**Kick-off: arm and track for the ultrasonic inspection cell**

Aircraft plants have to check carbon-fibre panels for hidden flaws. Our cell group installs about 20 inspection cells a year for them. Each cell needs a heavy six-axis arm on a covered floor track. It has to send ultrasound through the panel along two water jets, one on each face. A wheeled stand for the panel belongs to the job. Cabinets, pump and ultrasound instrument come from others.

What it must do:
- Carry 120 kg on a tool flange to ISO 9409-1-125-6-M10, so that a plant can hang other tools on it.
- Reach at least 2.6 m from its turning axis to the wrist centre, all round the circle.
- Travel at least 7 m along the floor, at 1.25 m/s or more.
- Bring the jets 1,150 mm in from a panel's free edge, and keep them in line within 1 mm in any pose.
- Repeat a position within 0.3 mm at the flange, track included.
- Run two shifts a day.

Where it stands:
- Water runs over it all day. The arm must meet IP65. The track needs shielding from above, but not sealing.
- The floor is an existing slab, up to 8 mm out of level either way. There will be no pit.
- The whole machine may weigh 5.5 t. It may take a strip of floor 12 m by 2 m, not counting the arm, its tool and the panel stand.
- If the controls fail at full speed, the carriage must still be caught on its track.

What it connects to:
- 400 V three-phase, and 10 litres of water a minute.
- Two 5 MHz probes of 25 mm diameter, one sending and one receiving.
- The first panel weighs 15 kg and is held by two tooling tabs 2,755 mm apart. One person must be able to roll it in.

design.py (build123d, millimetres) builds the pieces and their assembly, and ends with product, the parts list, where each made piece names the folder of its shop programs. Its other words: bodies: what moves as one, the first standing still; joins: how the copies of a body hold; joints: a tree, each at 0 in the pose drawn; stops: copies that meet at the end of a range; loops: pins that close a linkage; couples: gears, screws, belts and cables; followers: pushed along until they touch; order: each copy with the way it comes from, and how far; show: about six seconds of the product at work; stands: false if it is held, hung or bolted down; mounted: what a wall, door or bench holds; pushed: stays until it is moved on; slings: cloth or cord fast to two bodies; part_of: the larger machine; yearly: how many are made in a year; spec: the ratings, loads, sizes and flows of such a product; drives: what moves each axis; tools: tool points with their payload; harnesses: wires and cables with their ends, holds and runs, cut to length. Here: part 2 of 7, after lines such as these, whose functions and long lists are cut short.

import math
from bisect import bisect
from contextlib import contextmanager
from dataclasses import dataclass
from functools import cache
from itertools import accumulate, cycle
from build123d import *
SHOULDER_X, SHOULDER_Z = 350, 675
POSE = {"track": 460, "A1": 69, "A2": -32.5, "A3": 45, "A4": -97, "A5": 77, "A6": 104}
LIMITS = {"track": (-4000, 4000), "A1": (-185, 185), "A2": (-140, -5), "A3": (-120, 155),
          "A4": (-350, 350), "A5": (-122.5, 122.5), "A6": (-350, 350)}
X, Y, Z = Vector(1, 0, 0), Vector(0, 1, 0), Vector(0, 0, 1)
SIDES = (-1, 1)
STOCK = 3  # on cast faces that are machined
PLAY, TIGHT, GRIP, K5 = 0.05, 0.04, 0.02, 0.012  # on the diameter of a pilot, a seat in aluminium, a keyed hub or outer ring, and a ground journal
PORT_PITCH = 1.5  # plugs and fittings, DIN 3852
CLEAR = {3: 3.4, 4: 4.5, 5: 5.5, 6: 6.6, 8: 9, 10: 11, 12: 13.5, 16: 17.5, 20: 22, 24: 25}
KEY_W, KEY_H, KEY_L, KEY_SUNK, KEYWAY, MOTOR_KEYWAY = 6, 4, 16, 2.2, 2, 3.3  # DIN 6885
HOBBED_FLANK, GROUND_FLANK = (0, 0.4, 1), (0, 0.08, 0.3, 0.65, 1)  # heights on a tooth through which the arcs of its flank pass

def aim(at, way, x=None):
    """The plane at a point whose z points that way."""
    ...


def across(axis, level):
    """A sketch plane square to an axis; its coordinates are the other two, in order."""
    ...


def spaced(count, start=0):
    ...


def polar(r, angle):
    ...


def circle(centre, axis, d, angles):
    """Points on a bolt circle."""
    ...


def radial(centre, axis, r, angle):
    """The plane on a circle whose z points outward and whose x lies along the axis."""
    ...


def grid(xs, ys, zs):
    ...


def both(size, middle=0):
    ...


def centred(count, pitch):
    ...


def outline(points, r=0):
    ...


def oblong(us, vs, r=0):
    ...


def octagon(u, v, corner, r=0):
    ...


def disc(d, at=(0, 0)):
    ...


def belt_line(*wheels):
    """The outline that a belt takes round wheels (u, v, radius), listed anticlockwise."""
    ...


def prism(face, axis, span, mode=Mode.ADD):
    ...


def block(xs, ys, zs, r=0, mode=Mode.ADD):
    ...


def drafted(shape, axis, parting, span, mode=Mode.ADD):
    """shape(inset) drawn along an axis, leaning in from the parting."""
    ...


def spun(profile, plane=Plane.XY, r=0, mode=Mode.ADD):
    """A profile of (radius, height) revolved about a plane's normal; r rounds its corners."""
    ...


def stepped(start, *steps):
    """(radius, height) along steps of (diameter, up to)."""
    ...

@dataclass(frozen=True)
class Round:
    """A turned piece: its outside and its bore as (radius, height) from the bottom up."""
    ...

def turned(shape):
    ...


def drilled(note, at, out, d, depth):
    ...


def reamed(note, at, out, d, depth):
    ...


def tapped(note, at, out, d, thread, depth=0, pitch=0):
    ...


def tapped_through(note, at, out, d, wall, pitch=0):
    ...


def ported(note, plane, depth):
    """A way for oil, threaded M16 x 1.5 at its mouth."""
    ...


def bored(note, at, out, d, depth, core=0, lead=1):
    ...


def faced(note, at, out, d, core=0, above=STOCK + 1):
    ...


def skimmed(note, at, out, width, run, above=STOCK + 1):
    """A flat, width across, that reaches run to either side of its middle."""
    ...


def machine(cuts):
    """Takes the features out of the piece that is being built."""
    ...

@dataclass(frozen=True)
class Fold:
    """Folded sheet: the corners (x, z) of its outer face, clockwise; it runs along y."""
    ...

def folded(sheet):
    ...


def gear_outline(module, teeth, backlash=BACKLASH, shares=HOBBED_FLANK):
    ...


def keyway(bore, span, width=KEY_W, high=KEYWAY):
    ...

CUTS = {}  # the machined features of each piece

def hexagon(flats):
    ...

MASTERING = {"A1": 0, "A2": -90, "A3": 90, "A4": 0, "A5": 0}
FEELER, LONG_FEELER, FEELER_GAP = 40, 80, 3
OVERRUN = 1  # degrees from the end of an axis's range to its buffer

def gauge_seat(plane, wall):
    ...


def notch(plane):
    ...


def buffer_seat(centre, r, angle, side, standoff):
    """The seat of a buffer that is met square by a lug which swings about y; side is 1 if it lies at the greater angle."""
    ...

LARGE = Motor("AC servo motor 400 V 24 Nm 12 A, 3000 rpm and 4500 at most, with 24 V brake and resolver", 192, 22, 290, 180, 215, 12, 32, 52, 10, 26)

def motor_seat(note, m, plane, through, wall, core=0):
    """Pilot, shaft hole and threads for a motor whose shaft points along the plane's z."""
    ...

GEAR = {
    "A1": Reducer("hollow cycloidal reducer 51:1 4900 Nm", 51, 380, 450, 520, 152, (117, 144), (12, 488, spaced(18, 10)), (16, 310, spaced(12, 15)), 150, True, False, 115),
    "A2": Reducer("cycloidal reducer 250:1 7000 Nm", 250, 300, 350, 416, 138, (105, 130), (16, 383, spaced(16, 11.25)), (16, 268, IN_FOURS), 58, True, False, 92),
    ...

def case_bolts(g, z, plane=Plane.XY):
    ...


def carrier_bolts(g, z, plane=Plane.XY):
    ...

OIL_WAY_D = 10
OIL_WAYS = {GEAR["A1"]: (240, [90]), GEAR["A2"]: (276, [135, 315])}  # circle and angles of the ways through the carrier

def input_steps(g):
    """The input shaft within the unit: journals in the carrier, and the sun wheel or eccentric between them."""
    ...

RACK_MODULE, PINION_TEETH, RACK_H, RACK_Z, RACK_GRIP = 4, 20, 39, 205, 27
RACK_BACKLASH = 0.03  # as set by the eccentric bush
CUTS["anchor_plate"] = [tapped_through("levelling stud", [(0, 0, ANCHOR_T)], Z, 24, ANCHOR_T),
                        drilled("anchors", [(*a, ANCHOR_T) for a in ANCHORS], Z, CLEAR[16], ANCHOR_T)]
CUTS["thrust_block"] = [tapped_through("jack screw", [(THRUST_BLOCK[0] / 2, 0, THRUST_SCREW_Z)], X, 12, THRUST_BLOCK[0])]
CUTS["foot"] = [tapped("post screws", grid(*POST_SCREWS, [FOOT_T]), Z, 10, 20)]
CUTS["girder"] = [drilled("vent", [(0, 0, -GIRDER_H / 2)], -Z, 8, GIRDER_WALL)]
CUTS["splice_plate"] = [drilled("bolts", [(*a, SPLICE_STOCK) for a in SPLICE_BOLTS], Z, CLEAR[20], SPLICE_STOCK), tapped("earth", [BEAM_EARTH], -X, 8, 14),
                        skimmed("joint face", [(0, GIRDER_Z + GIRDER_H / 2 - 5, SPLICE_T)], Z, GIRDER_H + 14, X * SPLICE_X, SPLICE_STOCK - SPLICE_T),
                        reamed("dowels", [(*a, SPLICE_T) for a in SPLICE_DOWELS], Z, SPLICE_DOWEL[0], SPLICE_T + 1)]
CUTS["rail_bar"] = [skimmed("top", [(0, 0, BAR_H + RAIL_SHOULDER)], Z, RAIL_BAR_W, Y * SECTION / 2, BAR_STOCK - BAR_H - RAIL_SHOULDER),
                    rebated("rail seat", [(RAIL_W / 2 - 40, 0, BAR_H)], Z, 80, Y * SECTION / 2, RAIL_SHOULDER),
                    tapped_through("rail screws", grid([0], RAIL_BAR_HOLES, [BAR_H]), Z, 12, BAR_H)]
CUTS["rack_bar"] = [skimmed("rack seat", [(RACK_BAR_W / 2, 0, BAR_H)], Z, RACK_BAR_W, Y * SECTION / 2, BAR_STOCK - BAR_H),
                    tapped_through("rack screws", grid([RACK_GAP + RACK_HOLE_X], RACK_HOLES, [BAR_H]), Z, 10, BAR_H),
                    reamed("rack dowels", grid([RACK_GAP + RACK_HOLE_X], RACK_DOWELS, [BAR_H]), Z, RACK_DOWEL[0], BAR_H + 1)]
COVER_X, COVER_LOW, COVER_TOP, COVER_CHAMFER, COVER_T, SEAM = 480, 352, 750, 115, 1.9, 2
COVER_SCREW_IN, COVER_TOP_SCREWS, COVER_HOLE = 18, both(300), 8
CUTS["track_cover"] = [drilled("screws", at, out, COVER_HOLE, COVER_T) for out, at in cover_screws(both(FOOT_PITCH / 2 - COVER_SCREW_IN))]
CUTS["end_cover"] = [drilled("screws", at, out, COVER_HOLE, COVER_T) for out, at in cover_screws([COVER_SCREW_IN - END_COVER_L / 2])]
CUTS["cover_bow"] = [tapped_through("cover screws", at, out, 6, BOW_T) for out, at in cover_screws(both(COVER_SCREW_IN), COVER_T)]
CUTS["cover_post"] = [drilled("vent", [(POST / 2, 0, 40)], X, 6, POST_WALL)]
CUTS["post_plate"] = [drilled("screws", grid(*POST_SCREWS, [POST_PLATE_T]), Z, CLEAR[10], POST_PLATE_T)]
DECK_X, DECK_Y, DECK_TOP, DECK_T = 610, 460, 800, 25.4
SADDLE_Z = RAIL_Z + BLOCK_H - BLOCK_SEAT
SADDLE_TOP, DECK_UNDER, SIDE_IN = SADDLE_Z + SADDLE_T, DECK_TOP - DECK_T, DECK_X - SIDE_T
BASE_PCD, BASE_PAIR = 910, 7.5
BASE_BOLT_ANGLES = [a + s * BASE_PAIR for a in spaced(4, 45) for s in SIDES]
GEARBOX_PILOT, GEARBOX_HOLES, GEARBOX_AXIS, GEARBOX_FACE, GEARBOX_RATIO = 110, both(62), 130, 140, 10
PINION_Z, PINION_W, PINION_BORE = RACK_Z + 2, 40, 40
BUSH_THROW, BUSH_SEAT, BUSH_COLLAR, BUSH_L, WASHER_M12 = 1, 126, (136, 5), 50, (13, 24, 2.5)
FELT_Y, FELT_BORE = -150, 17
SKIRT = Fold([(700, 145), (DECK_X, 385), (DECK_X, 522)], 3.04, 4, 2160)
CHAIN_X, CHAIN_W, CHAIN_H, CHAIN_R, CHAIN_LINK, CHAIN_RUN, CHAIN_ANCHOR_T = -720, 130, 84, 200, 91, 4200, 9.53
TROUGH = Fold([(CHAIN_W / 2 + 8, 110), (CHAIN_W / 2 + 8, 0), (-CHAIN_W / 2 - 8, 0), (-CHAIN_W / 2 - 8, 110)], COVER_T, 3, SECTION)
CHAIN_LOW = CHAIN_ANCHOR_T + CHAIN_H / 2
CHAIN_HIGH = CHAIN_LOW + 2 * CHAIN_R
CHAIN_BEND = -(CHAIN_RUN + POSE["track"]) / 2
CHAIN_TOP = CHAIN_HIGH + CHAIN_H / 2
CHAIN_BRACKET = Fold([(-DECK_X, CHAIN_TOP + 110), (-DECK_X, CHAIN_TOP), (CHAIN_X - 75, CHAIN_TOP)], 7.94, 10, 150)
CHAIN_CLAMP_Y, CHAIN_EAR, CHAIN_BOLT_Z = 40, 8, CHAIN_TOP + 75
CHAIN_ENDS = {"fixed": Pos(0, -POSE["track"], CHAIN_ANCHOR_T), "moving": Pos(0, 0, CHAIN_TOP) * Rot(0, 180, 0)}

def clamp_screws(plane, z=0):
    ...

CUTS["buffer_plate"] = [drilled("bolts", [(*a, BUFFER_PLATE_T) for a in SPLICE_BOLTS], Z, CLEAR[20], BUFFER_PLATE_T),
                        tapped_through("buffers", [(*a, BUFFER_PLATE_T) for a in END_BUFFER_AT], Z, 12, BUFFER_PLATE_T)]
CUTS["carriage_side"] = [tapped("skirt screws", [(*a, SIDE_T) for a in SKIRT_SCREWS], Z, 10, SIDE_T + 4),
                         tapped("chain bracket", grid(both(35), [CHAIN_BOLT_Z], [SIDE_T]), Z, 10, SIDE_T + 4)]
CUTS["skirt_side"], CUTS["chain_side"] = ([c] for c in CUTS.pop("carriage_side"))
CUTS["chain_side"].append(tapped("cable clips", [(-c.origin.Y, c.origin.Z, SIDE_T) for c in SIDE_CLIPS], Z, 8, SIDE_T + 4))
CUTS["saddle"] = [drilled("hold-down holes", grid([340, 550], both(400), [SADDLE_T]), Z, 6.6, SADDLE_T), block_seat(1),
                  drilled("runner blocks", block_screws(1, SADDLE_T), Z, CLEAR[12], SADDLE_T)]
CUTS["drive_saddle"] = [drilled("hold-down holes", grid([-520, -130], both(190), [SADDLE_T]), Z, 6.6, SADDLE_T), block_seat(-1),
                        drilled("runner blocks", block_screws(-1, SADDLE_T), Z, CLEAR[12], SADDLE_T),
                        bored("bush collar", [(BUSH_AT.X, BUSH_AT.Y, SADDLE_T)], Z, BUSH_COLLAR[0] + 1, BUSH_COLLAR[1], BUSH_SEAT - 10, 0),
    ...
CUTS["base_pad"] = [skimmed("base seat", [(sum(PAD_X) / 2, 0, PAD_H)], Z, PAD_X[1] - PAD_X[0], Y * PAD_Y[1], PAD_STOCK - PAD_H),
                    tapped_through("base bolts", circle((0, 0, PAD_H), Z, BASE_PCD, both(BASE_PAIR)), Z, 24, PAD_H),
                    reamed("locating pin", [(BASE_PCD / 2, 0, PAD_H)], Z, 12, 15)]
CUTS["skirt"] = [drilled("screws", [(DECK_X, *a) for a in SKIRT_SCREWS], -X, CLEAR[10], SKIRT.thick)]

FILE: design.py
def make_skirt():
    with BuildPart() as p:
        folded(SKIRT)
        machine(CUTS["skirt"])
    return p.part


GEARBOX_MOTOR = aim((0, GEARBOX_FACE, GEARBOX_AXIS), -Y, Z)
GEARBOX_CUTS = [*motor_seat("track", LARGE, GEARBOX_MOTOR, 60, 75),
                drilled("feet", grid(GEARBOX_HOLES, GEARBOX_HOLES, [18]), Z, 12 + 3 * BUSH_THROW, 18)]
SNOUT = PINION_Z + PINION_W + 6 - SADDLE_TOP


def make_track_gearbox():
    with BuildPart() as p:
        block(both(78), both(78), (0, 18), 10)
        turned(Round(stepped(SNOUT, (GEARBOX_PILOT - PLAY, 1), (140, 70))))
        prism(octagon(70, 70, 35), Z, (65, GEARBOX_AXIS + 70))
        prism(disc(104, (0, GEARBOX_AXIS)), Y, (0, GEARBOX_FACE))
        prism(Pos(0, GEARBOX_AXIS) * octagon(96, 96, 18), Y, (GEARBOX_FACE - 30, GEARBOX_FACE))
        spun([(0, SNOUT), *stepped(SNOUT, (55, 20), (110, 60), (41, 72), (108, 160)), (0, 160)], mode=Mode.SUBTRACT)
        spun([(0, 74.9), *stepped(74.9, (72, 85.1), (48, 100)), (0, 100)], GEARBOX_MOTOR, mode=Mode.SUBTRACT)
        machine(GEARBOX_CUTS)
    return p.part


SHAFT_END = PINION_Z + 1 - SADDLE_TOP
GEARBOX_SHAFT_CUTS = [tapped("pinion screw", [(0, 0, SHAFT_END)], -Z, 12, 28)]


def make_track_gearbox_shaft():
    with BuildPart() as p:
        turned(Round(stepped(SHAFT_END, (PINION_BORE, SHAFT_END + PINION_W - 1), (55 - PLAY, 20.1), (108, 59.9), (40, 98), (96, 107.5)) + [(28, 116.7)]))
        block((0, PINION_BORE / 2 + 3), both(6), (SHAFT_END + 3, SHAFT_END + 35))
        machine(GEARBOX_SHAFT_CUTS)
    return p.part


def make_track_gearbox_input():
    with BuildPart() as p:
        turned(Round(stepped(6, (59, 75), (72 - PLAY, 85), (30, 88), (44, 92)) + [(12.8, 112)]))
        prism(disc(LARGE.shaft), Z, (6, 56), Mode.SUBTRACT)
        keyway(LARGE.shaft, (6, 56), LARGE.key, MOTOR_KEYWAY)
    return p.part


def make_track_pinion():
    with BuildPart() as p:
        prism(gear_outline(RACK_MODULE, PINION_TEETH, RACK_BACKLASH, GROUND_FLANK) - disc(PINION_BORE), Z, (0, PINION_W))
        keyway(PINION_BORE, (0, PINION_W), 12, MOTOR_KEYWAY)
    return p.part


def make_pinion_washer():
    with BuildPart() as p:
        prism(disc(56) - disc(CLEAR[12]), Z, (0, 6.35))
    return p.part


ECCENTRIC_BUSH = Round(stepped(-BUSH_L, (BUSH_SEAT - PLAY, -BUSH_COLLAR[1]), (BUSH_COLLAR[0], 0)), stepped(-BUSH_L, (GEARBOX_PILOT - 4 * BUSH_THROW, 0)))
CUTS["eccentric_bush"] = [bored("gearbox pilot", [Y * BUSH_THROW], Z, GEARBOX_PILOT, BUSH_L + 0.5, GEARBOX_PILOT - 6 * BUSH_THROW),
                          *[drilled("spanner hole", [h.origin], h.z_dir, 8, 10) for h in (radial(Z * (9 - BUSH_L), Z, BUSH_SEAT / 2, a) for a in spaced(6))]]


def make_eccentric_bush():
    with BuildPart() as p:
        turned(ECCENTRIC_BUSH)
        machine(CUTS["eccentric_bush"])
    return p.part


def make_felt_pinion():
    with BuildPart() as p:
        prism(gear_outline(RACK_MODULE, PINION_TEETH, RACK_BACKLASH, GROUND_FLANK) - disc(FELT_BORE + 0.1), Z, (0, PINION_W - 0.4))
    return p.part


FELT_AXLE_L = SADDLE_Z - PINION_Z
FELT_AXLE_CUTS = [tapped("end screw", [Z * -FELT_AXLE_L], -Z, 8, 16), drilled("oil way", [Z * 14], Z, 4, FELT_AXLE_L - 12),
                  drilled("oil outlet", [(FELT_BORE / 2, 0, 28 - FELT_AXLE_L)], X, 3, FELT_BORE)]


def make_felt_axle():
    with BuildPart() as p:
        turned(Round(stepped(-FELT_AXLE_L, (FELT_BORE, PINION_W - FELT_AXLE_L), (23, 0), (16, 14))))
        prism(hexagon(24), Z, (-14, 0))
        machine(FELT_AXLE_CUTS)
    return p.part


def make_lubricator():
    with BuildPart() as p:
        turned(Round([*stepped(-12, (16, 0), (21, 12)), *stepped(28, (64, 92), (68, 108), (24, 112))], edge=1))
        prism(hexagon(22), Z, (0, 10))
        prism(disc(4), Z, (-12, 28), Mode.SUBTRACT)
    return p.part


CHAIN_SCREWS = (both(CHAIN_W / 2 - 10), (12, 48))
TROUGH_SHIFT, TROUGH_SCREWS = -92, (-1000, 0, 1000)
CUTS["chain_trough"] = [drilled("floor screws", grid([0], TROUGH_SCREWS, [0]), -Z, CLEAR[8], COVER_T)]
CUTS["chain_bracket"] = [drilled("carriage screws", grid([-DECK_X], both(35), [CHAIN_BOLT_Z]), X, CLEAR[10], CHAIN_BRACKET.thick),
                         tapped_through("chain screws", [b + X * CHAIN_X for b in grid(*CHAIN_SCREWS, [CHAIN_TOP])], -Z, 8, CHAIN_BRACKET.thick)]
# The chain's fixed end is screwed to a plate on the floor at mid-track
CHAIN_ANCHOR_Y, CHAIN_ANCHOR_SCREWS = (-90, 130), (-45, 105)
CUTS["chain_anchor"] = [drilled("floor screws", grid([0], CHAIN_ANCHOR_SCREWS, [CHAIN_ANCHOR_T]), Z, CLEAR[8], CHAIN_ANCHOR_T),
                        bored("counterbores", grid([0], CHAIN_ANCHOR_SCREWS, [CHAIN_ANCHOR_T]), Z, 20, CHAIN_ANCHOR_T - COVER_T, lead=0),
                        tapped_through("chain screws", grid(*CHAIN_SCREWS, [CHAIN_ANCHOR_T]), Z, 8, CHAIN_ANCHOR_T)]


def make_chain_trough():
    with BuildPart() as p:
        folded(TROUGH)
        machine(CUTS["chain_trough"])
    return p.part


def make_floor_screw(grip):  # what stands above the concrete
    with BuildPart() as p:
        turned(Round(stepped(0, (8, grip), (18, grip + 1.8))))
        prism(hexagon(5), Z, (0.8, grip + 2), Mode.SUBTRACT)
    return p.part


def make_chain_anchor():
    with BuildPart() as p:
        block(both(CHAIN_W / 2 + 8), CHAIN_ANCHOR_Y, (0, CHAIN_ANCHOR_T), 5)
        machine(CUTS["chain_anchor"])
    return p.part


def make_chain_bracket():
    with BuildPart() as p:
        folded(CHAIN_BRACKET)
        machine(CUTS["chain_bracket"])
    return p.part


# Beyond mid-track, where the chain's bend never comes, its upper run slides on two rows of glide bars in a raised tray. The moving end
# runs in just above them. Nuts level the tray on its stands, 10 mm either way like the beam
GLIDE_FROM, GLIDE_L, GLIDE_TRAYS, GLIDE_BARS, GLIDE_DROP, GLIDE_WALL = -60, 4200, 2, 3, 2, 50
GLIDE_X, GLIDE_W, GLIDE_H, GLIDE_GAP, GLIDE_RAMP, GLIDE_SCREWS = 55, 25.4, 19.05, 5, 30, 4
GLIDE_Z = CHAIN_HIGH - CHAIN_H / 2 - GLIDE_DROP - GLIDE_H - COVER_T
GLIDE_TRAY = Fold([(x, min(z, GLIDE_WALL)) for x, z in TROUGH.corners], COVER_T, TROUGH.radius, GLIDE_L / GLIDE_TRAYS - SEAM)
GLIDE_BAR_Y, GLIDE_PITCH = both((GLIDE_L / GLIDE_BARS - GLIDE_GAP) / 2), GLIDE_L / GLIDE_BARS / GLIDE_SCREWS
STAND_Y, STAND_H, STAND_FLANGE, STAND_HOLE, STAND_BOLTS, STAND_BOLT_L = both(650), round(GLIDE_Z - 25), 80, 50, both(30), 50
CHAIN_STAND = Fold([(STAND_FLANGE, 0), (0, 0), (0, STAND_H), (STAND_FLANGE, STAND_H)], 4.76, 5, 110)
CUTS["glide_tray"] = [drilled("bar screws", grid(both(GLIDE_X), centred(GLIDE_BARS * GLIDE_SCREWS // GLIDE_TRAYS, GLIDE_PITCH), [0]), -Z, COVER_HOLE, COVER_T),
                      drilled("levelling bolts", grid(STAND_BOLTS, STAND_Y, [0]), -Z, CLEAR[8], COVER_T)]
CUTS["glide_bar"] = CUTS["glide_ramp"] = [tapped_through("screws", grid([0], centred(GLIDE_SCREWS, GLIDE_PITCH), [0]), -Z, 6, GLIDE_H)]
CUTS["chain_stand"] = [drilled(note, grid([STAND_HOLE], STAND_BOLTS, [z]), out, CLEAR[8], CHAIN_STAND.thick)
                       for note, z, out in (("floor screws", 0, -Z), ("levelling bolts", STAND_H, Z))]


def make_glide_tray():
    with BuildPart() as p:
        folded(GLIDE_TRAY)
        machine(CUTS["glide_tray"])
    return p.part


def make_glide_bar():
    with BuildPart() as p:
        block(both(GLIDE_W / 2), GLIDE_BAR_Y, (0, GLIDE_H))
        machine(CUTS["glide_bar"])
    return p.part


GLIDE_RAMP_L = GLIDE_H / math.tan(math.radians(GLIDE_RAMP))


def make_glide_ramp():
    start, end = GLIDE_BAR_Y
    with BuildPart() as p:
        prism(outline([(start, 0), (end, 0), (end, GLIDE_H), (start + GLIDE_RAMP_L, GLIDE_H)]), X, both(GLIDE_W / 2))
        machine(CUTS["glide_ramp"])
    return p.part


def make_chain_stand():
    with BuildPart() as p:
        folded(CHAIN_STAND)
        machine(CUTS["chain_stand"])
    return p.part


def chain_end():
    """An end bracket, with the clamp that takes the cables' pull."""
    with BuildPart() as p:
        block(both(CHAIN_W / 2 - 1), (-20, 60), (0, CHAIN_EAR), 6)
        block(both(32), both(15, CHAIN_CLAMP_Y), (0, CHAIN_H - 10))
        prism(disc(44, (0, CHAIN_H / 2)), Y, (0, 60), Mode.SUBTRACT)
        machine([drilled("screws", grid(*CHAIN_SCREWS, [CHAIN_EAR]), Z, CLEAR[8], CHAIN_EAR)])
    return p.part


def make_energy_chain(end):  # it hinges at every link and rolls at half the carriage's speed; its fixed and moving parts meet under the upper run
    middle, half, bracket = CHAIN_LOW + CHAIN_R, CHAIN_H / 2, CHAIN_ENDS[end] * chain_end()
    bars = [Pos(-CHAIN_LINK * (k + 0.5), CHAIN_HIGH) for k in range(int(-CHAIN_BEND / CHAIN_LINK))]
    bars += [Pos(-POSE["track"] - CHAIN_LINK * (k + 0.5), CHAIN_LOW) for k in range(int((-CHAIN_BEND - POSE["track"]) / CHAIN_LINK))]
    bars += [Pos(CHAIN_BEND, middle) * Rot(0, 0, a) * Pos(0, CHAIN_R) for a in range(15, 180, 25)]
    with BuildPart() as p:
        bend = (disc(2 * CHAIN_R + CHAIN_H, (CHAIN_BEND, middle)) - disc(2 * CHAIN_R - CHAIN_H, (CHAIN_BEND, middle))) & oblong((CHAIN_BEND - 300, CHAIN_BEND), (-10, 600))
        for side in SIDES:
            for face in (bend, oblong((CHAIN_BEND, 0), both(half, CHAIN_HIGH)), oblong((CHAIN_BEND, -POSE["track"]), both(half, CHAIN_LOW))):
                prism(face, X, both(7, side * (CHAIN_W / 2 - 7)))
        extrude([across(X, 13 - CHAIN_W / 2) * (b * oblong(both(20), both(4, s * (half - 6)))) for b in bars for s in SIDES], CHAIN_W - 26, dir=X)
        add(bracket)
        block(both(CHAIN_W), (-CHAIN_RUN, 100), (0, CHAIN_HIGH - half - 1.5) if end == "fixed" else (CHAIN_HIGH - half - 1, CHAIN_TOP + 1), mode=Mode.INTERSECT)
    return p.part


# ---------------------------------------------------------------- base
BASE_FLATS, BASE_R, BASE_SEAT, BASE_CEILING = 830, 485, 32, 112
A1_GEAR = aim((0, 0, 140), Z)
BASE_TOP = A1_GEAR.origin.Z + 7
TUBE_D, TUBE_BORE = 115, 101.6  # the cable tube in A1
BOX_FACE, BOX_SCREWS, PORT_Y, PORT_Z = -425, (both(100), (25, 68)), both(70), (16, 80)
SURROUND_LOW, SURROUND_TOP, SURROUND_R, SURROUND_T, SURROUND_LIP, SURROUND_BEND = 93, 279, (402, 374), 3, 350, 6
SURROUND_LEAN = math.degrees(math.atan2(SURROUND_R[0] - SURROUND_R[1], SURROUND_TOP - SURROUND_LOW))


def surround_r(z):
    """Inner radius of the surround at a height."""
    return SURROUND_R[0] - (z - SURROUND_LOW) * math.tan(math.radians(SURROUND_LEAN))


SURROUND_SCREWS = [(Vector(*polar(surround_r(106), a), 106), Vector(*polar(polar(1, SURROUND_LEAN)[0], a), polar(1, SURROUND_LEAN)[1])) for a in (25, 90, 155)]
SURROUND_HALVES = spaced(2)  # each comes off sideways, which bares the stop
SURROUND_PADS = [(at.rotate(Axis.Z, a), out.rotate(Axis.Z, a)) for a in SURROUND_HALVES for at, out in SURROUND_SCREWS]
SURROUND_GAP = 3  # to the casting, between the pads
# A1's trailing stop, under the surround: a rib of the column tips a rocker over onto one buffer or the other, which allows more than a full turn.
# When the buffer has given its stroke, the wing's toe lands on the base, with the rib still on the rocker's flank
STOP_BUFFER, STOP_STROKE = (50, 30, 10, 16), 13
ROCKER_R, ROCKER_PAD, ROCKER_L, ROCKER_TIP, ROCKER_T, ROCKER_CHEEK_T, ROCKER_PIN = 302, 130, 158, 22, 31.75, 25.4, (20, 80)
ROCKER_WING, ROCKER_TOE, ROCKER_SCREWS, STOP_RIB_W, STOP_RIB_Z = 70, (100, 112), both(31), 30, 268
ROCKER = aim((ROCKER_R, 0, ROCKER_PAD + STOP_BUFFER[1]), X)
STOP_RIB_EDGE = ((ROCKER_R + ROCKER_T / 2) * math.tan(math.radians(LIMITS["A1"][1] + OVERRUN)) + STOP_RIB_W / 2, STOP_RIB_Z - ROCKER.origin.Z)
ROCKER_TILT = math.degrees(math.atan2(*STOP_RIB_EDGE) + math.asin(ROCKER_TIP / math.hypot(*STOP_RIB_EDGE)))
ROCKER_CHEEKS = both((ROCKER_T + ROCKER_CHEEK_T) / 2 + 0.3, ROCKER_R)
GAUGE_POST_AT, GAUGE_POST_D = Vector(*polar(338, -25), ROCKER_PAD), 19.05
# The water hose and A1's drain hose pass through the base's wall, clear of the connector box
WATER_UNION, DRAIN_COCK, WALL_FITTING_L = radial(Z * 60, Z, 432, 158), radial(Z * 60, Z, 432, 112), 56
A1_DRAIN = aim(circle(Z * BASE_CEILING, Z, *OIL_WAYS[GEAR["A1"]])[0], -Z, -Y)
BASE_EARTHS = circle((0, 0, 44), Z, 900, (212, 208))
# All lines cross A1 in three flat coils, each in springy conduit on a shelf of its own: hose and signals on top, the motors' cores below.
# The cable tube reaches down through the shelves as their hub, and winds and unwinds them, so that they bend and don't twist
COIL_HUB_D, COIL_HUB_Z = 110, (5, 112)  # it passes clear of the seal's lip
SHELF_D, SHELF_T, SHELF_TOP, SHELF_POST = (COIL_HUB_D + 8, 730), 1.9, 56, 40
SHELF_SPACERS = {"Shoulder": 20, "Arm": 25}  # too low for a turn to climb on the next
SHELF_FLAT, SHELF_NOTCH = -305, 220  # room behind the connector box, where the lines change level, and round the drain cock
SHELF_UNDERSIDES = list(accumulate((-SHELF_T - high for high in SHELF_SPACERS.values()), initial=SHELF_TOP - SHELF_T))
SHELF_POSTS = circle((0, 0, 0), Z, 700, (10, 75, 135, 240, 305))
FLOOR_CLIP_AT = (305, 212)
FLOOR_CLIP, FLOOR_CLIP_SIZE = aim((*polar(*FLOOR_CLIP_AT), 100), -Z, Vector(*polar(1, FLOOR_CLIP_AT[1] - 90))), (28, 30)  # bore and height; the top coil's fixed end
COIL_D = {"Dress": 27, "Shoulder": 16.6, "Arm": 20.5}
COIL_Z = {"Dress": FLOOR_CLIP.origin.Z - FLOOR_CLIP_SIZE[1], **{name: z - high / 2 for (name, high), z in zip(SHELF_SPACERS.items(), SHELF_UNDERSIDES)}}
COIL_STARTS = {"Dress": FLOOR_CLIP_AT, "Shoulder": (250, 205), "Arm": (250, 192)}  # the motors' coils are tied there to the shelf above
STRAP_HOLE, STRAP_HOLES = 5.5, both(8)
CUTS["base"] = [
    drilled("drain holes", circle((0, 0, 124), Z, 640, spaced(4, 45)), Z, 6.6, 30),
    skimmed("foot", grid([-6], both(BASE_FLATS / 4 + 0.5), [0]), -Z, BASE_FLATS / 2 + 3, X * (BASE_FLATS / 2 + 10)),
    faced("screw seat", [(0, 0, BASE_CEILING)], -Z, 350, 100),
    faced("top", [(0, 0, BASE_TOP)], Z, 430, 240),
    bored("reducer pilot", [(0, 0, BASE_TOP)], Z, GEAR["A1"].carrier, BASE_TOP - A1_GEAR.origin.Z, 110),
    bored("seal seat", [A1_GEAR.origin], Z, 140, 13, 110),
    faced("bolt seats", circle((0, 0, BASE_SEAT), Z, BASE_PCD, BASE_BOLT_ANGLES), Z, 52, above=16),
    drilled("base bolts", circle((0, 0, BASE_SEAT), Z, BASE_PCD, BASE_BOLT_ANGLES), Z, CLEAR[24], BASE_SEAT),
    drilled("locating pins", circle((0, 0, 0), Z, BASE_PCD, (45, 225)), -Z, 12.1, 18),
    drilled("reducer screws", carrier_bolts(GEAR["A1"], 0, A1_GEAR), Z, CLEAR[16], 29),
    tapped("box screws", grid([BOX_FACE], *BOX_SCREWS), -X, 8, 16),
    faced("gauge post pad", [GAUGE_POST_AT], Z, 50),
    skimmed("rocker pad", [(ROCKER_R, 0, ROCKER_PAD)], Z, 100, Y * 120),
    tapped("rocker cheeks", grid(ROCKER_CHEEKS, ROCKER_SCREWS, [ROCKER_PAD]), Z, 12, 22),
    tapped("stop buffers", grid([ROCKER_R], both(ROCKER_WING), [ROCKER_PAD]), Z, 10, 17),
    reamed("gauge post", [GAUGE_POST_AT], Z, round(GAUGE_POST_D), 30),
    faced("earth seats", BASE_EARTHS, Z, 28),
    tapped("cable clip", [FLOOR_CLIP.origin], -Z, 8, 13),
    tapped("shelf posts", [b + Z * (SHELF_TOP + SHELF_POST) for b in SHELF_POSTS], -Z, 8, 13),
    tapped("earth screws", BASE_EARTHS, Z, 8, 14),
    ported("oil drain", A1_DRAIN, 30),
    *[tapped_through("wall fitting", [f.origin], f.z_dir, 20, 50, PORT_PITCH) for f in (WATER_UNION, DRAIN_COCK)],
    *[tapped("surround screw", [at], out, 6, 12) for at, out in SURROUND_PADS]]


@cache
def base_casting():
    with BuildPart() as p:
        spun([(386, -STOCK), (BASE_R, -STOCK), (BASE_R - 2, 35), (428, 42), (413, 88), (surround_r(90) - SURROUND_GAP, 90), (surround_r(120) - SURROUND_GAP, 120), (215, 126),
              (208, BASE_TOP + STOCK), (125, BASE_TOP + STOCK), (120, BASE_TOP - 4), (62, BASE_TOP - 4), (60, BASE_CEILING - STOCK),
              (172, BASE_CEILING - STOCK), (182, BASE_CEILING - STOCK), (368, 102), (383, 84)])
        fillet([e for e in p.edges().filter_by(GeomType.CIRCLE) if round(e.radius) in (BASE_R - 2, 428, 413, 215, 368, 383)], 6)
        drafted(lambda s: oblong(both(BASE_FLATS / 2 - s), both(BASE_FLATS / 2 - s)), Z, -STOCK, (-STOCK - 1, 160), Mode.INTERSECT)
        block((BOX_FACE, -386), both(120), (-STOCK, 84), 8)
        for at, out in SURROUND_PADS:
            extrude(aim(at - out * 0.15, out, Z.cross(out)) * oblong(both(9), (-22, 10)), -10)
        drafted(lambda s: oblong(both(48 - s, ROCKER_R), both(116 - s), 10), Z, 118, (118, ROCKER_PAD + STOCK))
        spun([(0, -12), (23, -12), (21, STOCK), (0, STOCK)], aim(GAUGE_POST_AT, Z))
        for boss in (FLOOR_CLIP, *(aim(b + Z * (SHELF_TOP + SHELF_POST), -Z) for b in SHELF_POSTS)):
            spun([(0, -10), (14, -10), (12, 0), (0, 0)], boss)
        for b in BASE_EARTHS:
            spun([(0, -12), (12, -12), (11, STOCK), (0, STOCK)], aim(b, Z))
        for boss in (WATER_UNION, DRAIN_COCK):
            extrude(boss * belt_line((0, 0, 19), (-25, 0, 21)), -35)
        prism(oblong(PORT_Y, PORT_Z, 20), X, (-440, -360), Mode.SUBTRACT)
    return p.part


def make_base():
    with BuildPart() as p:
        add(base_casting())
        machine(CUTS["base"])
    return p.part

CUTS["stop_rocker"] = [drilled("pivot", [Z * ROCKER_T], Z, ROCKER_PIN[0] + 0.24, ROCKER_T)]  # 51/64 inch
ROCKER_CHEEK_H = 2 * STOP_BUFFER[1]
CUTS["rocker_cheek"] = [reamed("pivot", [Z * ROCKER_CHEEK_T], Z, ROCKER_PIN[0], ROCKER_CHEEK_T + 1),
                        drilled("screws", grid(ROCKER_SCREWS, [ROCKER_CHEEK_H / 2], [ROCKER_CHEEK_T / 2]), Y, CLEAR[12], ROCKER_CHEEK_H)]


def make_stop_rocker():
    landed = ROCKER_TILT + math.degrees(math.atan2(STOP_STROKE, ROCKER_WING))
    wing = [(ROCKER_TILT, ROCKER_TOE[0], 0), *((landed, u, -STOP_BUFFER[1]) for u in ROCKER_TOE), (ROCKER_TILT, ROCKER_TOE[0], 30)]
    half = [*(tuple(Vector(u, v).rotate(Axis.Z, a))[:2] for a, u, v in wing), (ROCKER_TIP, 100)]
    with BuildPart() as p:
        prism(disc(2 * ROCKER_TIP), Z, (0, ROCKER_T))
        block(both(ROCKER_TIP), (50, ROCKER_L), (0, ROCKER_T), 5)
        prism(outline([(0, 0), *half, *((-u, v) for u, v in half[::-1])]), Z, (0, ROCKER_T))
        machine(CUTS["stop_rocker"])
    return p.part


def make_rocker_cheek():
    with BuildPart() as p:
        block(both(46), both(ROCKER_CHEEK_H / 2), (0, ROCKER_CHEEK_T))
        machine(CUTS["rocker_cheek"])
    return p.part


def make_wall_fitting(cock=False):
    """A bulkhead fitting with a push-in end for 10 mm hose inside, and outside another or a capped cock."""
    with BuildPart() as p:
        turned(Round(stepped(-WALL_FITTING_L, (20, 8), (18, 26))))
        prism(hexagon(27), Z, (0, 8))
        prism(disc(8), Z, (-WALL_FITTING_L, 16 if cock else 26), Mode.SUBTRACT)
        if cock:
            prism(hexagon(19), Z, (18, 28))
    return p.part


def make_cable_clip(bore, high):
    with BuildPart() as p:
        turned(Round(stepped(-10, (8, 0), (13, high - bore / 2 - 1))))
        prism(disc(bore + 10, (0, high)) - disc(bore, (0, high)), X, both(10))
    return p.part


def shelf_post_cuts(high):
    return [tapped("screw", [Z * high], Z, 8, min(16, high - 4), min(20, high - 3))]


def make_shelf_post(high):
    with BuildPart() as p:
        prism(hexagon(13), Z, (0, high))
        prism(disc(8), Z, (-10, 0))
        machine(shelf_post_cuts(high))
    return p.part


def make_cable_shelf():
    with BuildPart() as p:
        prism(disc(SHELF_D[1]) - disc(SHELF_D[0]), Z, (0, SHELF_T))
        for d, at in ((44, FLOOR_CLIP.origin), *((CLEAR[8], b) for b in SHELF_POSTS)):
            prism(disc(d, (at.X, at.Y)), Z, (0, SHELF_T), Mode.SUBTRACT)
        prism(disc(SHELF_NOTCH, (DRAIN_COCK.origin.X, DRAIN_COCK.origin.Y)), Z, (0, SHELF_T), Mode.SUBTRACT)
        split(bisect_by=Plane.YZ.offset(SHELF_FLAT))
        for r, angle in map(COIL_STARTS.get, SHELF_SPACERS):
            for side in STRAP_HOLES:
                prism(disc(STRAP_HOLE, polar(r + side, angle)), Z, (0, SHELF_T), Mode.SUBTRACT)
    return p.part


CUTS["base_surround"] = [drilled("screw", [at + out * SURROUND_T], out, COVER_HOLE, SURROUND_T + 1) for at, out in SURROUND_SCREWS]


def make_base_surround():
    foot = SURROUND_R[0] + SURROUND_T / math.cos(math.radians(SURROUND_LEAN))
    knee = SURROUND_R[1] + SURROUND_T * math.tan(math.radians(45 - SURROUND_LEAN / 2))
    with BuildPart() as p:
        with BuildSketch(Plane.XZ) as wall:
            Polygon((SURROUND_LIP, SURROUND_TOP), (SURROUND_R[1], SURROUND_TOP), (SURROUND_R[0], SURROUND_LOW), (foot, SURROUND_LOW),
                    (knee, SURROUND_TOP + SURROUND_T), (SURROUND_LIP, SURROUND_TOP + SURROUND_T), align=None)
            for x, r in ((knee, SURROUND_BEND + SURROUND_T), (SURROUND_R[1], SURROUND_BEND)):
                fillet([v for v in wall.vertices() if abs(v.X - x) < 0.01], r)
        revolve(axis=Axis.Z)
        split(bisect_by=aim(Y * SEAM / 2, Y))
        machine(CUTS["base_surround"])
    return p.part


@dataclass(frozen=True)
class Tub:
    """A cast box, open toward +z, with a screw boss in each corner and lugs under the rim between them."""
    u: float
    v: float
    high: float
    r: float
    long_lugs: tuple
    wall: float = 7
    floor: float = 8

    @property
    def boss(self):
        return self.r * 0.6 + 18

    def corners(self, z):
        return grid(both(self.u - self.r * 0.3 - 9), both(self.v - self.r * 0.3 - 9), [z])

    def lugs(self, z):
        return grid(self.long_lugs, both(self.v - RIM_LUG_IN), [z]) + grid(both(self.u - RIM_LUG_IN), [0], [z])

    def screws(self, z):
        return self.corners(z) + self.lugs(z)


CONNECTOR_BOX, RESOLVER_BOX = Tub(150, 90, 140, 32, both(42)), Tub(100, 80, 84, 14, both(32))
LID_T, RIM_LUG_IN, RIM_LUG_R, RIM_LUG_H = 6.35, 9, 14, 24
GASKET_T, LID_GAP = 2, 1.6  # a washer under the lid at each screw sets the gasket's squeeze
CONNECTOR_BOX_AT = aim((BOX_FACE, 0, 92), -X, -Y)


def tub_room(t):
    top = t.high + STOCK
    with BuildPart() as p:
        drafted(lambda s: octagon(t.u - t.wall - s, t.v - t.wall - s, t.boss, 8), Z, top, (t.floor, top))
        for lug in t.lugs(t.high):
            spun([(0, -RIM_LUG_H - RIM_LUG_R), (RIM_LUG_R, -RIM_LUG_H), (RIM_LUG_R, STOCK), (0, STOCK)], aim(lug, Z), mode=Mode.SUBTRACT)
    return p.part


def tub_casting(t):
    top = t.high + STOCK
    with BuildPart() as p:
        drafted(lambda s: oblong(both(t.u - s), both(t.v - s), t.r), Z, top, (-STOCK, top))
        add(tub_room(t), mode=Mode.SUBTRACT)
    return p.part


def tub_cuts(t):
    return [skimmed("back", [(0, 0, 0)], -Z, 2 * t.v, X * t.u), skimmed("rim", [(0, 0, t.high)], Z, 2 * t.v, X * t.u),
            tapped("lid screws", t.screws(t.high), Z, 6, 14)]


BOX_FLOOR_SCREWS = [CONNECTOR_BOX_AT.to_local_coords(b) for b in grid([BOX_FACE], *BOX_SCREWS)]
ENTRY_D, ENTRY_BORE, NARROW_BORE = 36, 14, 11
BOX_PORTS = [CONNECTOR_BOX_AT.to_local_coords(Vector(BOX_FACE, y, sum(PORT_Z) / 2)) for y in (46, 0, -46)]
CUTS["connector_box"] = [*tub_cuts(CONNECTOR_BOX), bored("cable ports", BOX_PORTS, -Z, ENTRY_D, CONNECTOR_BOX.floor + 1),
                         drilled("base screws", BOX_FLOOR_SCREWS, -Z, CLEAR[8], CONNECTOR_BOX.floor)]


def make_connector_box():
    with BuildPart() as p:
        add(tub_casting(CONNECTOR_BOX))
        machine(CUTS["connector_box"])
    return p.part


def lid(t):
    block(both(t.u), both(t.v), (0, LID_T), t.r)
    for c in t.screws(0):
        prism(disc(CLEAR[6], (c.X, c.Y)), Z, (0, LID_T), Mode.SUBTRACT)


def gasket(t):
    block(both(t.u), both(t.v), (0, GASKET_T), t.r)
    prism(octagon(t.u - t.wall - 2, t.v - t.wall - 2, t.boss, 8) - [disc(2 * RIM_LUG_R, (c.X, c.Y)) for c in t.lugs(0)], Z, (0, GASKET_T), Mode.SUBTRACT)
    for c in t.screws(0):
        prism(disc(13, (c.X, c.Y)), Z, (0, GASKET_T), Mode.SUBTRACT)


def make_connector_gasket():
    with BuildPart() as p:
        gasket(CONNECTOR_BOX)
    return p.part


# Panel sockets in the connector box's lid: place, and diameter of the barrel
SOCKETS = {"Motor socket": ([(-62, -25)], 40), "Shoulder socket": ([(0, -25)], 40), "Data socket": ([(0, 32), (104, -40)], 20),
           "Probe socket": ([(56, 4), (92, 4)], 12), "Earth stud": ([(-70, 40)], 10)}
SOCKET_COLLAR, LUG_THICK = 4, 1


def make_connector_lid():
    with BuildPart() as p:
        lid(CONNECTOR_BOX)
        for places, d in SOCKETS.values():
            for at in places:
                prism(disc(d + 0.4, at), Z, (0, LID_T), Mode.SUBTRACT)
    return p.part


def make_socket(d):
    with BuildPart() as p:
        turned(Round(stepped(-14, (d, 0), (d + 8, SOCKET_COLLAR), (d, 22))))
    return p.part


def make_socket_nut(d):
    with BuildPart() as p:
        prism(hexagon(d + 6) - disc(d), Z, (-5, 0))
    return p.part


# ---------------------------------------------------------------- rotating column
COLUMN_R, COLUMN_RIM, COLUMN_PARTING, COLUMN_DECK = 372, 286, 325, 343
COLUMN_FACE = A1_GEAR.origin.Z + GEAR["A1"].flange_z[1]
COLUMN_PAD = COLUMN_DECK + 7
A1_MODULE, A1_TEETH = 3, (24, 96)
A1_MOTOR = aim((0, A1_MODULE * sum(A1_TEETH) / 2, COLUMN_PAD), -Z, -X)
SHOULDER = Vector(SHOULDER_X, 0, SHOULDER_Z)
BARREL_R, BARREL_Y, WALL_Y = 238, (-55, 212), (62, 94)
A2_GEAR = aim(SHOULDER + Y * (WALL_Y[0] + 8), -Y)
A2_MOTOR = aim(SHOULDER + Y * WALL_Y[1], -Y, -X)
BALANCER_Y, PIVOT, LUG_GAP, LUG_T, PIN_D = -140, (-360, 573), 190, 25, 40
LUG_OUT = LUG_GAP + LUG_T
PIN_HEAD, PIN_SCREWS, PIN_SHOULDER, TRUNNION_FACE = (72, 6), both(30), 46, LUG_GAP - 6
COLUMN_CLAMPS = {"main": aim((170, -165, COLUMN_PAD), Z, Vector(*polar(1, -25))), "dress": aim((135, -290, COLUMN_PAD), Z, Vector(*polar(1, -25)))}
POWER_CLIP, POWER_CLIP_SIZE = aim((-130, 300, COLUMN_PAD), Z, Vector(*polar(1, 70))), (22, 22)
RESOLVER_BOX_AT = aim((-290, 200, COLUMN_PAD), Z)
RESOLVER_BOX_SCREWS = [(-10, -58), (72, 20)]
STOP_R, STOP_LUG, STOP_LUG_W, STOP_Y = 266, 33, 70, -28  # the link's stop lug, degrees from its axis
STOPS = [buffer_seat(SHOULDER + Y * STOP_Y, STOP_R, STOP_LUG - a, s, STOP_LUG_W / 2 + STOP_BUFFER[1]) for a, s in zip(LIMITS["A2"][::-1], SIDES)]
NOTCH_A2 = radial(SHOULDER + Y * STOP_Y, Y, BARREL_R + 6, STOP_LUG - MASTERING["A2"])
GAUGE_A1 = aim((GAUGE_POST_AT.X, GAUGE_POST_AT.Y, COLUMN_PAD), Z)
# A2 is filled and drained through ways drilled down the shoulder's wall to those of its reducer
A2_OIL_WAYS, PLUG_A2_R = OIL_WAYS[GEAR["A2"]], BARREL_R + 16
PLUGS_A2 = [radial(SHOULDER + Y * (sum(WALL_Y) / 2 + 3), Y, PLUG_A2_R, a) for a in A2_OIL_WAYS[1]]
PLUG_A1 = aim((-150, -60, COLUMN_DECK), Z)
LEDGE, LEDGE_Z = 10, 385
TRANSPORT_PLUGS = grid((-335, -170), [BALANCER_Y - LUG_OUT - LEDGE], [412])


def pivot(side, half):
    return Vector(PIVOT[0], BALANCER_Y + side * half, PIVOT[1])


def pin_screws(plane, z=0):
    return [plane.from_local_coords((x, 0, z)) for x in PIN_SCREWS]


TRUNNIONS = [aim(pivot(s, LUG_OUT), Y * s) for s in SIDES]
CUTS["column"] = [
    faced("reducer face", [(0, 0, COLUMN_FACE)], -Z, 548, 420),
    bored("A1 reducer pilot", [(0, 0, COLUMN_FACE)], -Z, GEAR["A1"].body, 9, 424),
    tapped("A1 reducer screws", case_bolts(GEAR["A1"], GEAR["A1"].flange_z[1], A1_GEAR), -Z, 12, 22),
    bored("cable tube seat", [(0, 0, COLUMN_PARTING - 2)], -Z, TUBE_D + 5, COLUMN_DECK - COLUMN_PARTING - 2, 96),
    skimmed("A1 motor pad", [A1_MOTOR.origin], Z, 196, Y * 99),
    skimmed("gate", [(0, COLUMN_R - 2, COLUMN_PARTING - 10)], Y, 64, X * 45),
    *motor_seat("A1", LARGE, A1_MOTOR, 90, 28, 70),
    *[faced("clamp pads", clamp_screws(c), Z, 40) for c in COLUMN_CLAMPS.values()],
    faced("box pads", [RESOLVER_BOX_AT.from_local_coords(a) for a in RESOLVER_BOX_SCREWS], Z, 54),
    *[tapped("clamp screws", clamp_screws(c), Z, 8, 14) for c in COLUMN_CLAMPS.values()],
    faced("clip pad", [POWER_CLIP.origin], Z, 40),
    tapped("cable clip", [POWER_CLIP.origin], Z, 8, 13),
    tapped("box screws", [RESOLVER_BOX_AT.from_local_coords(a) for a in RESOLVER_BOX_SCREWS], Z, 8, 14),
    faced("A2 reducer face", [SHOULDER + Y * WALL_Y[0]], -Y, 340, 50),
    bored("A2 reducer pilot", [SHOULDER + Y * WALL_Y[0]], -Y, GEAR["A2"].carrier, 8, 50),
    faced("A2 motor face", [A2_MOTOR.origin], Y, 310, 50),
    *motor_seat("A2", LARGE, A2_MOTOR, 72, 25, 50),
    drilled("A2 reducer screws", carrier_bolts(GEAR["A2"], A2_GEAR.origin.Y - WALL_Y[1], A2_GEAR), Y, CLEAR[16], 26),
    *[faced("trunnion pad", [t.origin], t.z_dir, PIN_HEAD[0] + 12) for t in TRUNNIONS],
    *[bored("trunnion seat", [t.origin], t.z_dir, PIN_SHOULDER, LUG_T + 1) for t in TRUNNIONS],
    *[tapped("pin screws", pin_screws(t), t.z_dir, 6, 13) for t in TRUNNIONS],
    *[tapped("stop buffer", [s.origin], s.z_dir, 10, 17) for s in STOPS],
    faced("gauge pad", [GAUGE_A1.origin], Z, 40),
    *gauge_seat(GAUGE_A1, 28),
    notch(NOTCH_A2),
    ported("oil plug", PLUG_A1, 28),
    *[ported("oil plug", g, PLUG_A2_R - A2_OIL_WAYS[0] / 2 + 3) for g in PLUGS_A2],
    drilled("oil ways", circle(A2_GEAR.origin, Y, *A2_OIL_WAYS), -Y, OIL_WAY_D, 9),
    tapped_through("transport holes", TRANSPORT_PLUGS, -Y, 16, LUG_T + LEDGE, PORT_PITCH)]


@cache
def column_casting():
    about_a2, top = aim(SHOULDER, Y), COLUMN_PAD + STOCK
    out, (x, z) = BALANCER_Y - LUG_OUT, PIVOT
    with BuildPart() as p:
        # deck, with the ear for the conduits and the tail under the counterbalance
        drafted(lambda s: belt_line((0, 0, COLUMN_R - s), (262, -262, 55 - s)), Z, COLUMN_PARTING, (COLUMN_RIM, COLUMN_DECK))
        fillet(p.edges().group_by(Axis.Z)[-1], 8)
        prism(outline([(-506, out), (-60, out), (-60, 60), (-345, 60), (-506, -230)], 12), Z, (COLUMN_PARTING, COLUMN_DECK))
        prism(outline([(-506, out), (-484, out), (-484, -235), (-322, 57), (-345, 60), (-506, -230)], 4), Z, (COLUMN_DECK, 385))
        # lugs of the counterbalance
        foot = oblong((-600, 100), (COLUMN_PARTING + 1, 700))
        prism(outline([(-512, 200), (150, 200), (-10, 365), (-160, 440), (x + 22, z + 88), (x - 88, z + 88), (-498, 425)], 45) & foot, Y, (out, out + LUG_T))
        prism(outline([(-290, 200), (-135, 200), (x + 30, z + 70), (x - 70, z + 70), (x - 70, z - 50)], 45) & foot, Y, both(LUG_T / 2, BALANCER_Y + LUG_GAP + LUG_T / 2))
        for t in TRUNNIONS:
            spun([(0, -1), (PIN_HEAD[0] / 2 + 4, -1), (PIN_HEAD[0] / 2 + 2, STOCK), (0, STOCK)], t)
        prism(outline([(-440, COLUMN_PARTING + 1), (-60, COLUMN_PARTING + 1), (-110, LEDGE_Z), (-400, LEDGE_Z)], 8), Y, (out - LEDGE, out + 1))
        for b in TRANSPORT_PLUGS:
            prism(belt_line((b.X, b.Z, 22), (b.X, LEDGE_Z - 15, 30)), Y, (out - LEDGE, out + 1))
        # pedestal: a web between two walls
        prism(outline([(132, 335), (312, 335), (360, 420), (520, 520), (350, 675), (126, 650)], 6), Y, (-50, 165))
        for span in ((-60, WALL_Y[0]), (WALL_Y[1] - 6, 200)):
            prism(outline([(154, COLUMN_DECK + 1), (292, COLUMN_DECK + 1), (345, 436), (350, 600), (150, 600)], 14), Y, span, Mode.SUBTRACT)
        # shoulder barrel
        spun([(0, BARREL_Y[0]), (BARREL_R, BARREL_Y[0]), (BARREL_R + 2, 135), (BARREL_R - 30, BARREL_Y[1]), (0, BARREL_Y[1])], about_a2, 6)
        for s in STOPS:
            inward = (SHOULDER - s.origin).dot(s.y_dir) / STOP_R
            side = [s.from_local_coords((0, v * inward, w)) for v, w in ((-25, 0), (-25, -12), (70, -85), (70, 0))]
            prism(outline([(v.X, v.Z) for v in side], 5), Y, both(26, STOP_Y))
        for boss in (NOTCH_A2, *PLUGS_A2):
            spun([(0, 0), (20, 0), (25, -24), (0, -24)], boss, 3)
        spun([(0, -70), (BARREL_R - 17, -70), (BARREL_R - 21, WALL_Y[0] + 4), (176, WALL_Y[0] + 4), (166, WALL_Y[0] - STOCK), (30, WALL_Y[0] - STOCK),
              (30, WALL_Y[1] + STOCK), (150, WALL_Y[1] + STOCK), (160, WALL_Y[1] - 4), (BARREL_R - 22, WALL_Y[1] - 4), (BARREL_R - 20, 130),
              (BARREL_R - 54, BARREL_Y[1] + 8), (0, BARREL_Y[1] + 8)], about_a2, 5, Mode.SUBTRACT)
        for g in PLUGS_A2:
            extrude(g.offset(-22) * disc(28), GEAR["A2"].carrier / 2 - PLUG_A2_R + 17)
        # underside: bolt ring, gear room and lightening groove
        spun([(0, COLUMN_FACE - STOCK), (268, COLUMN_FACE - STOCK), (270, COLUMN_RIM + 1), (0, COLUMN_RIM + 1)])
        spun([(0, 270), (217, 270), (215, COLUMN_PARTING - 2), (50, COLUMN_PARTING - 2), (52, 360), (0, 360)], mode=Mode.SUBTRACT)
        spun([(0, 270), (46, 270), (44, COLUMN_PARTING - 2), (0, COLUMN_PARTING - 2)], aim((0, A1_MOTOR.origin.Y, 0), Z), mode=Mode.SUBTRACT)
        spun([(272, 270), (355, 270), (352, COLUMN_PARTING - 1), (275, COLUMN_PARTING - 1)], r=8, mode=Mode.SUBTRACT)
        block((-ROCKER_R - 22, -266), both(STOP_RIB_W / 2), (COLUMN_RIM, COLUMN_PARTING), 3)
        block((-ROCKER_R - 22, -278), both(STOP_RIB_W / 2), (STOP_RIB_Z, COLUMN_RIM), 3)
        # pads
        for pad in (GAUGE_A1, POWER_CLIP):
            spun([(0, -9), (18, -9), (16, STOCK), (0, STOCK)], pad)
        drafted(lambda s: Pos(0, A1_MOTOR.origin.Y) * octagon(98 - s, 98 - s, 26, 6), Z, COLUMN_PARTING, (COLUMN_DECK - 1, top))
        for c in COLUMN_CLAMPS.values():
            for b in clamp_screws(c):
                spun([(0, -9), (18, -9), (16, STOCK), (0, STOCK)], aim(b, Z))
        for a in RESOLVER_BOX_SCREWS:
            spun([(0, -9), (25, -9), (23, STOCK), (0, STOCK)], aim(RESOLVER_BOX_AT.from_local_coords(a), Z))
        spun([(0, 300), (36, 300), (38, 360), (0, 360)], aim((0, A1_MOTOR.origin.Y, 0), Z), mode=Mode.SUBTRACT)
    return p.part


def make_column():
    with BuildPart() as p:
        add(column_casting())
        machine(CUTS["column"])
    return p.part


A1_WHEEL_Z, A1_WHEEL_W, A1_WHEEL_BORE, A1_WHEEL_WEB = A1_GEAR.origin.Z + GEAR["A1"].length + 5, 23, 124, 12
A1_WHEEL_SCREWS = (137, spaced(6))
CABLE_TUBE = Round([*stepped(COIL_HUB_Z[0], (COIL_HUB_D, COIL_HUB_Z[1])), *stepped(A1_GEAR.origin.Z - 18, (TUBE_D, COLUMN_PARTING - 2), (TUBE_D + 5 - 2 * PLAY, COLUMN_DECK - 4))],
                   stepped(COIL_HUB_Z[0], (TUBE_BORE, COLUMN_DECK - 4)), 1)
# Each coil is tied to the hub, and enters it by a window with deburred edges; from there up it turns with the column
COIL_WINDOWS, WINDOW_DEPTH, WINDOW_LEAD = {"Dress": (0, 60), "Shoulder": (180, 44), "Arm": (90, 44)}, 16, 60  # angle and diameter; degrees from the tie
COIL_TIES = {name: radial(Z * COIL_Z[name], Z, COIL_HUB_D / 2, angle - WINDOW_LEAD) for name, (angle, _) in COIL_WINDOWS.items()}
CUTS["cable_tube"] = [*[faced("window", [w.origin], w.z_dir, d, above=WINDOW_DEPTH) for name, (angle, d) in COIL_WINDOWS.items()
                        for w in [radial(Z * COIL_Z[name], Z, COIL_HUB_D / 2 - WINDOW_DEPTH, angle)]],
                      *[drilled("tie holes", [t.origin + Z * z for z in STRAP_HOLES], t.z_dir, STRAP_HOLE, 6) for t in COIL_TIES.values()]]
A1_WHEEL = Round(stepped(0, (A1_MODULE * (A1_TEETH[1] + 2), A1_WHEEL_W)), stepped(0, (A1_WHEEL_BORE, A1_WHEEL_WEB), (250, A1_WHEEL_W)))
A1_PINION_Z = (6, 28, 54)  # hub, teeth, end
SHAFT_HUB = 52
SET_SCREW = aim((0, SHAFT_HUB / 2, 17), Y)
A1_PINION = Round(stepped(A1_PINION_Z[0], (SHAFT_HUB, A1_PINION_Z[1]), (A1_MODULE * (A1_TEETH[0] + 2), A1_PINION_Z[2])), stepped(A1_PINION_Z[0], (LARGE.shaft - GRIP, A1_PINION_Z[2])))
CUTS["a1_pinion"] = CUTS["a3_coupling"] = [tapped("set screw", [SET_SCREW.origin], Y, 6, 12)]
CUTS["a1_wheel"] = [drilled("screws", circle((0, 0, A1_WHEEL_WEB), Z, *A1_WHEEL_SCREWS), Z, CLEAR[6], A1_WHEEL_WEB)]
A1_INPUT_CUTS = [tapped("wheel screws", circle((0, 0, GEAR["A1"].length + 5), Z, *A1_WHEEL_SCREWS), Z, 6, 16)]


GAUGE_POST_L = COLUMN_PAD - FEELER - FEELER_GAP - ROCKER_PAD
GAUGE_POST_Z = (-24, GAUGE_POST_L)
CUTS["gauge_post"] = [notch(Plane.XY.offset(GAUGE_POST_L))]


def make_gauge_post():
    with BuildPart() as p:
        prism(disc(GAUGE_POST_D), Z, GAUGE_POST_Z)
        machine(CUTS["gauge_post"])
    return p.part


def make_cable_tube():
    with BuildPart() as p:
        turned(CABLE_TUBE)
        machine(CUTS["cable_tube"])
    return p.part


# A bush in the tube's mouth grips the three bundles, so that they turn with the column and nothing moves over an edge
TUBE_BUSH, TUBE_BUSH_L, TUBE_BUSH_SQUEEZE = aim(Z * (COLUMN_DECK - 4), Z), 16, 1
TUBE_WAYS = {"Shoulder": (22, polar(21, 110)), "Arm": (27, polar(19, -10)), "Dress": (19, polar(22, -135))}  # bore and place


def make_tube_bush():
    with BuildPart() as p:
        turned(Round(stepped(-TUBE_BUSH_L, (TUBE_BORE + TUBE_BUSH_SQUEEZE, 0)), edge=1))
        for bore, at in TUBE_WAYS.values():
            prism(disc(bore, at), Z, (-TUBE_BUSH_L, 0), Mode.SUBTRACT)
    return p.part


def hobbed(module, teeth, span):
    prism(disc(module * (teeth + 4)) - gear_outline(module, teeth), Z, span, Mode.SUBTRACT)


def make_a1_wheel():
    with BuildPart() as p:
        turned(A1_WHEEL)
        hobbed(A1_MODULE, A1_TEETH[1], (0, A1_WHEEL_W))
        machine(CUTS["a1_wheel"])
    return p.part


def make_a1_pinion():
    with BuildPart() as p:
        turned(A1_PINION)
        hobbed(A1_MODULE, A1_TEETH[0], A1_PINION_Z[1:])
        keyway(LARGE.shaft, A1_PINION_Z[::2], LARGE.key, MOTOR_KEYWAY)
        machine(CUTS["a1_pinion"])
    return p.part


def make_a1_input():
    g = GEAR["A1"]
    with BuildPart() as p:
        turned(Round(stepped(3, *input_steps(g)[:2], (g.bore - PLAY, g.length + 5), (A1_WHEEL_BORE - PLAY, g.length + 11)), stepped(3, (TUBE_D + 3, g.length + 11))))
        machine(A1_INPUT_CUTS)
    return p.part


def make_a2_input():
    g, flange = GEAR["A2"], A2_GEAR.origin.Y - A2_MOTOR.origin.Y
    with BuildPart() as p:
        turned(Round(stepped(flange + 6, (55, 2), *input_steps(g))))
        prism(disc(LARGE.shaft), Z, (flange, flange + LARGE.reach + 2), Mode.SUBTRACT)
        keyway(LARGE.shaft, (flange, flange + LARGE.reach), LARGE.key, MOTOR_KEYWAY)
    return p.part


BOARD_SIZE, BOARD_HOLES, BOARD_T, STANDOFF = (130, 96), (both(59), both(42)), 1.6, 12
BOARD_AT = (-15, 2, RESOLVER_BOX.floor + STANDOFF)
BOARD_SOCKETS = {"data": (-2, 38), "A1": (-14, -27), "A2": (-14, 0), "A3": (-14, 27), "A4": (-47, -27), "A5": (-47, 0), "A6": (-47, 27)}
BOARD_POSTS = [b + Vector(BOARD_AT[:2]) for b in grid(*BOARD_HOLES, [0])]
GLAND_X, GLAND_PITCH, GLAND_L = RESOLVER_BOX.u - 3, 24, 20
GLANDS = {name: Vector(GLAND_X, k * GLAND_PITCH, z) for name, k, z in
          (("data", -1.5, 42), ("A1", 1.5, 42), ("A2", 1.5, 66), ("A3", -0.5, 42), ("A4", -1.5, 66), ("A5", -0.5, 66), ("A6", 0.5, 66))}
CUTS["resolver_box"] = [*tub_cuts(RESOLVER_BOX), drilled("column screws", [(*a, 0) for a in RESOLVER_BOX_SCREWS], -Z, CLEAR[8], RESOLVER_BOX.floor),
                        tapped_through("board posts", BOARD_POSTS, -Z, 3, RESOLVER_BOX.floor),
                        faced("gland seats", list(GLANDS.values()), X, 20), tapped("glands", list(GLANDS.values()), X, 12, 12, RIM_LUG_IN + RIM_LUG_R, PORT_PITCH)]


def make_resolver_box():
    with BuildPart() as p:
        add(tub_casting(RESOLVER_BOX))
        machine(CUTS["resolver_box"])
    return p.part


def make_resolver_lid():
    with BuildPart() as p:
        lid(RESOLVER_BOX)
    return p.part


def make_resolver_gasket():
    with BuildPart() as p:
        gasket(RESOLVER_BOX)
    return p.part


def make_resolver_board():
    with BuildPart() as p:
        block(both(BOARD_SIZE[0] / 2), both(BOARD_SIZE[1] / 2), (0, BOARD_T))
        machine([drilled("screws", grid(*BOARD_HOLES, [BOARD_T]), Z, 3.2, BOARD_T)])
    return p.part


STANDOFF_CUTS = [tapped("screw", [(0, 0, STANDOFF)], Z, 3, 7)]


def make_standoff():
    with BuildPart() as p:
        prism(hexagon(5.5), Z, (0, STANDOFF))
        prism(disc(3), Z, (-6, 0))
        machine(STANDOFF_CUTS)
    return p.part


def make_cable_gland(bore):
    with BuildPart() as p:
        turned(Round(stepped(-8, (12, 0), (13, GLAND_L)), stepped(-8, (bore, GLAND_L))))
        for span in ((0, 4), (9, GLAND_L - 4)):
            prism(hexagon(15) - disc(bore), Z, span)
    return p.part


def make_grommet(d, bore, length):
    with BuildPart() as p:
        turned(Round(stepped(-length, (d, 0), (d + 8, 5)), stepped(-length, (bore, 5))))
    return p.part

# ---------------------------------------------------------------- counterbalance
# Its z runs from the trunnions to the rod's eye, its x along the trunnions. Oil on the rod's side loads two gas accumulators.
# With 70 bar of gas it is filled to 85 bar, link upright; with the link level it stands at 107 bar and pulls 37 kN
ROD_PIN = (-20, 155)  # on the link
ROD_PIN_AT = (Pos(SHOULDER) * Rot(0, POSE["A2"], 0) * Pos(ROD_PIN[0], BALANCER_Y, ROD_PIN[1])).position
BALANCER = aim(pivot(1, 0), (ROD_PIN_AT - pivot(1, 0)).normalized(), Y)
BALANCER_L = (ROD_PIN_AT - pivot(1, 0)).length
BALANCER_SHORTEST = math.dist(PIVOT, (SHOULDER_X, SHOULDER_Z)) - math.hypot(*ROD_PIN)
JACKET, JACKET_Z, JACKET_CORNER = 112, (-175, 58), 42
CAP_T, HEAD_T, TIE = 19.05, 50.8, both(70)
LINER_D, LINER_BORE, HONED, LINER_SUNK, ROD_D = 87.5, 76.2, 0.3, 5, 38.1
LINER_Z = (JACKET_Z[0] - LINER_SUNK, JACKET_Z[1] + LINER_SUNK)
PISTON_L, EYE_SHANK, EYE_W = 40, 75, 48
ROD_L = round(BALANCER_SHORTEST - EYE_SHANK - PISTON_L - LINER_Z[0] - 20)
HOOD_X, HOOD_Y, HOOD_CORNER, HOOD_END, HOOD_T = 176, 114, 62, 400, 1.9
ACCUMULATOR_X, ACCUMULATOR_D, ACCUMULATOR_L = 98, 130, 250
HEAD_MID = JACKET_Z[1] + HEAD_T / 2
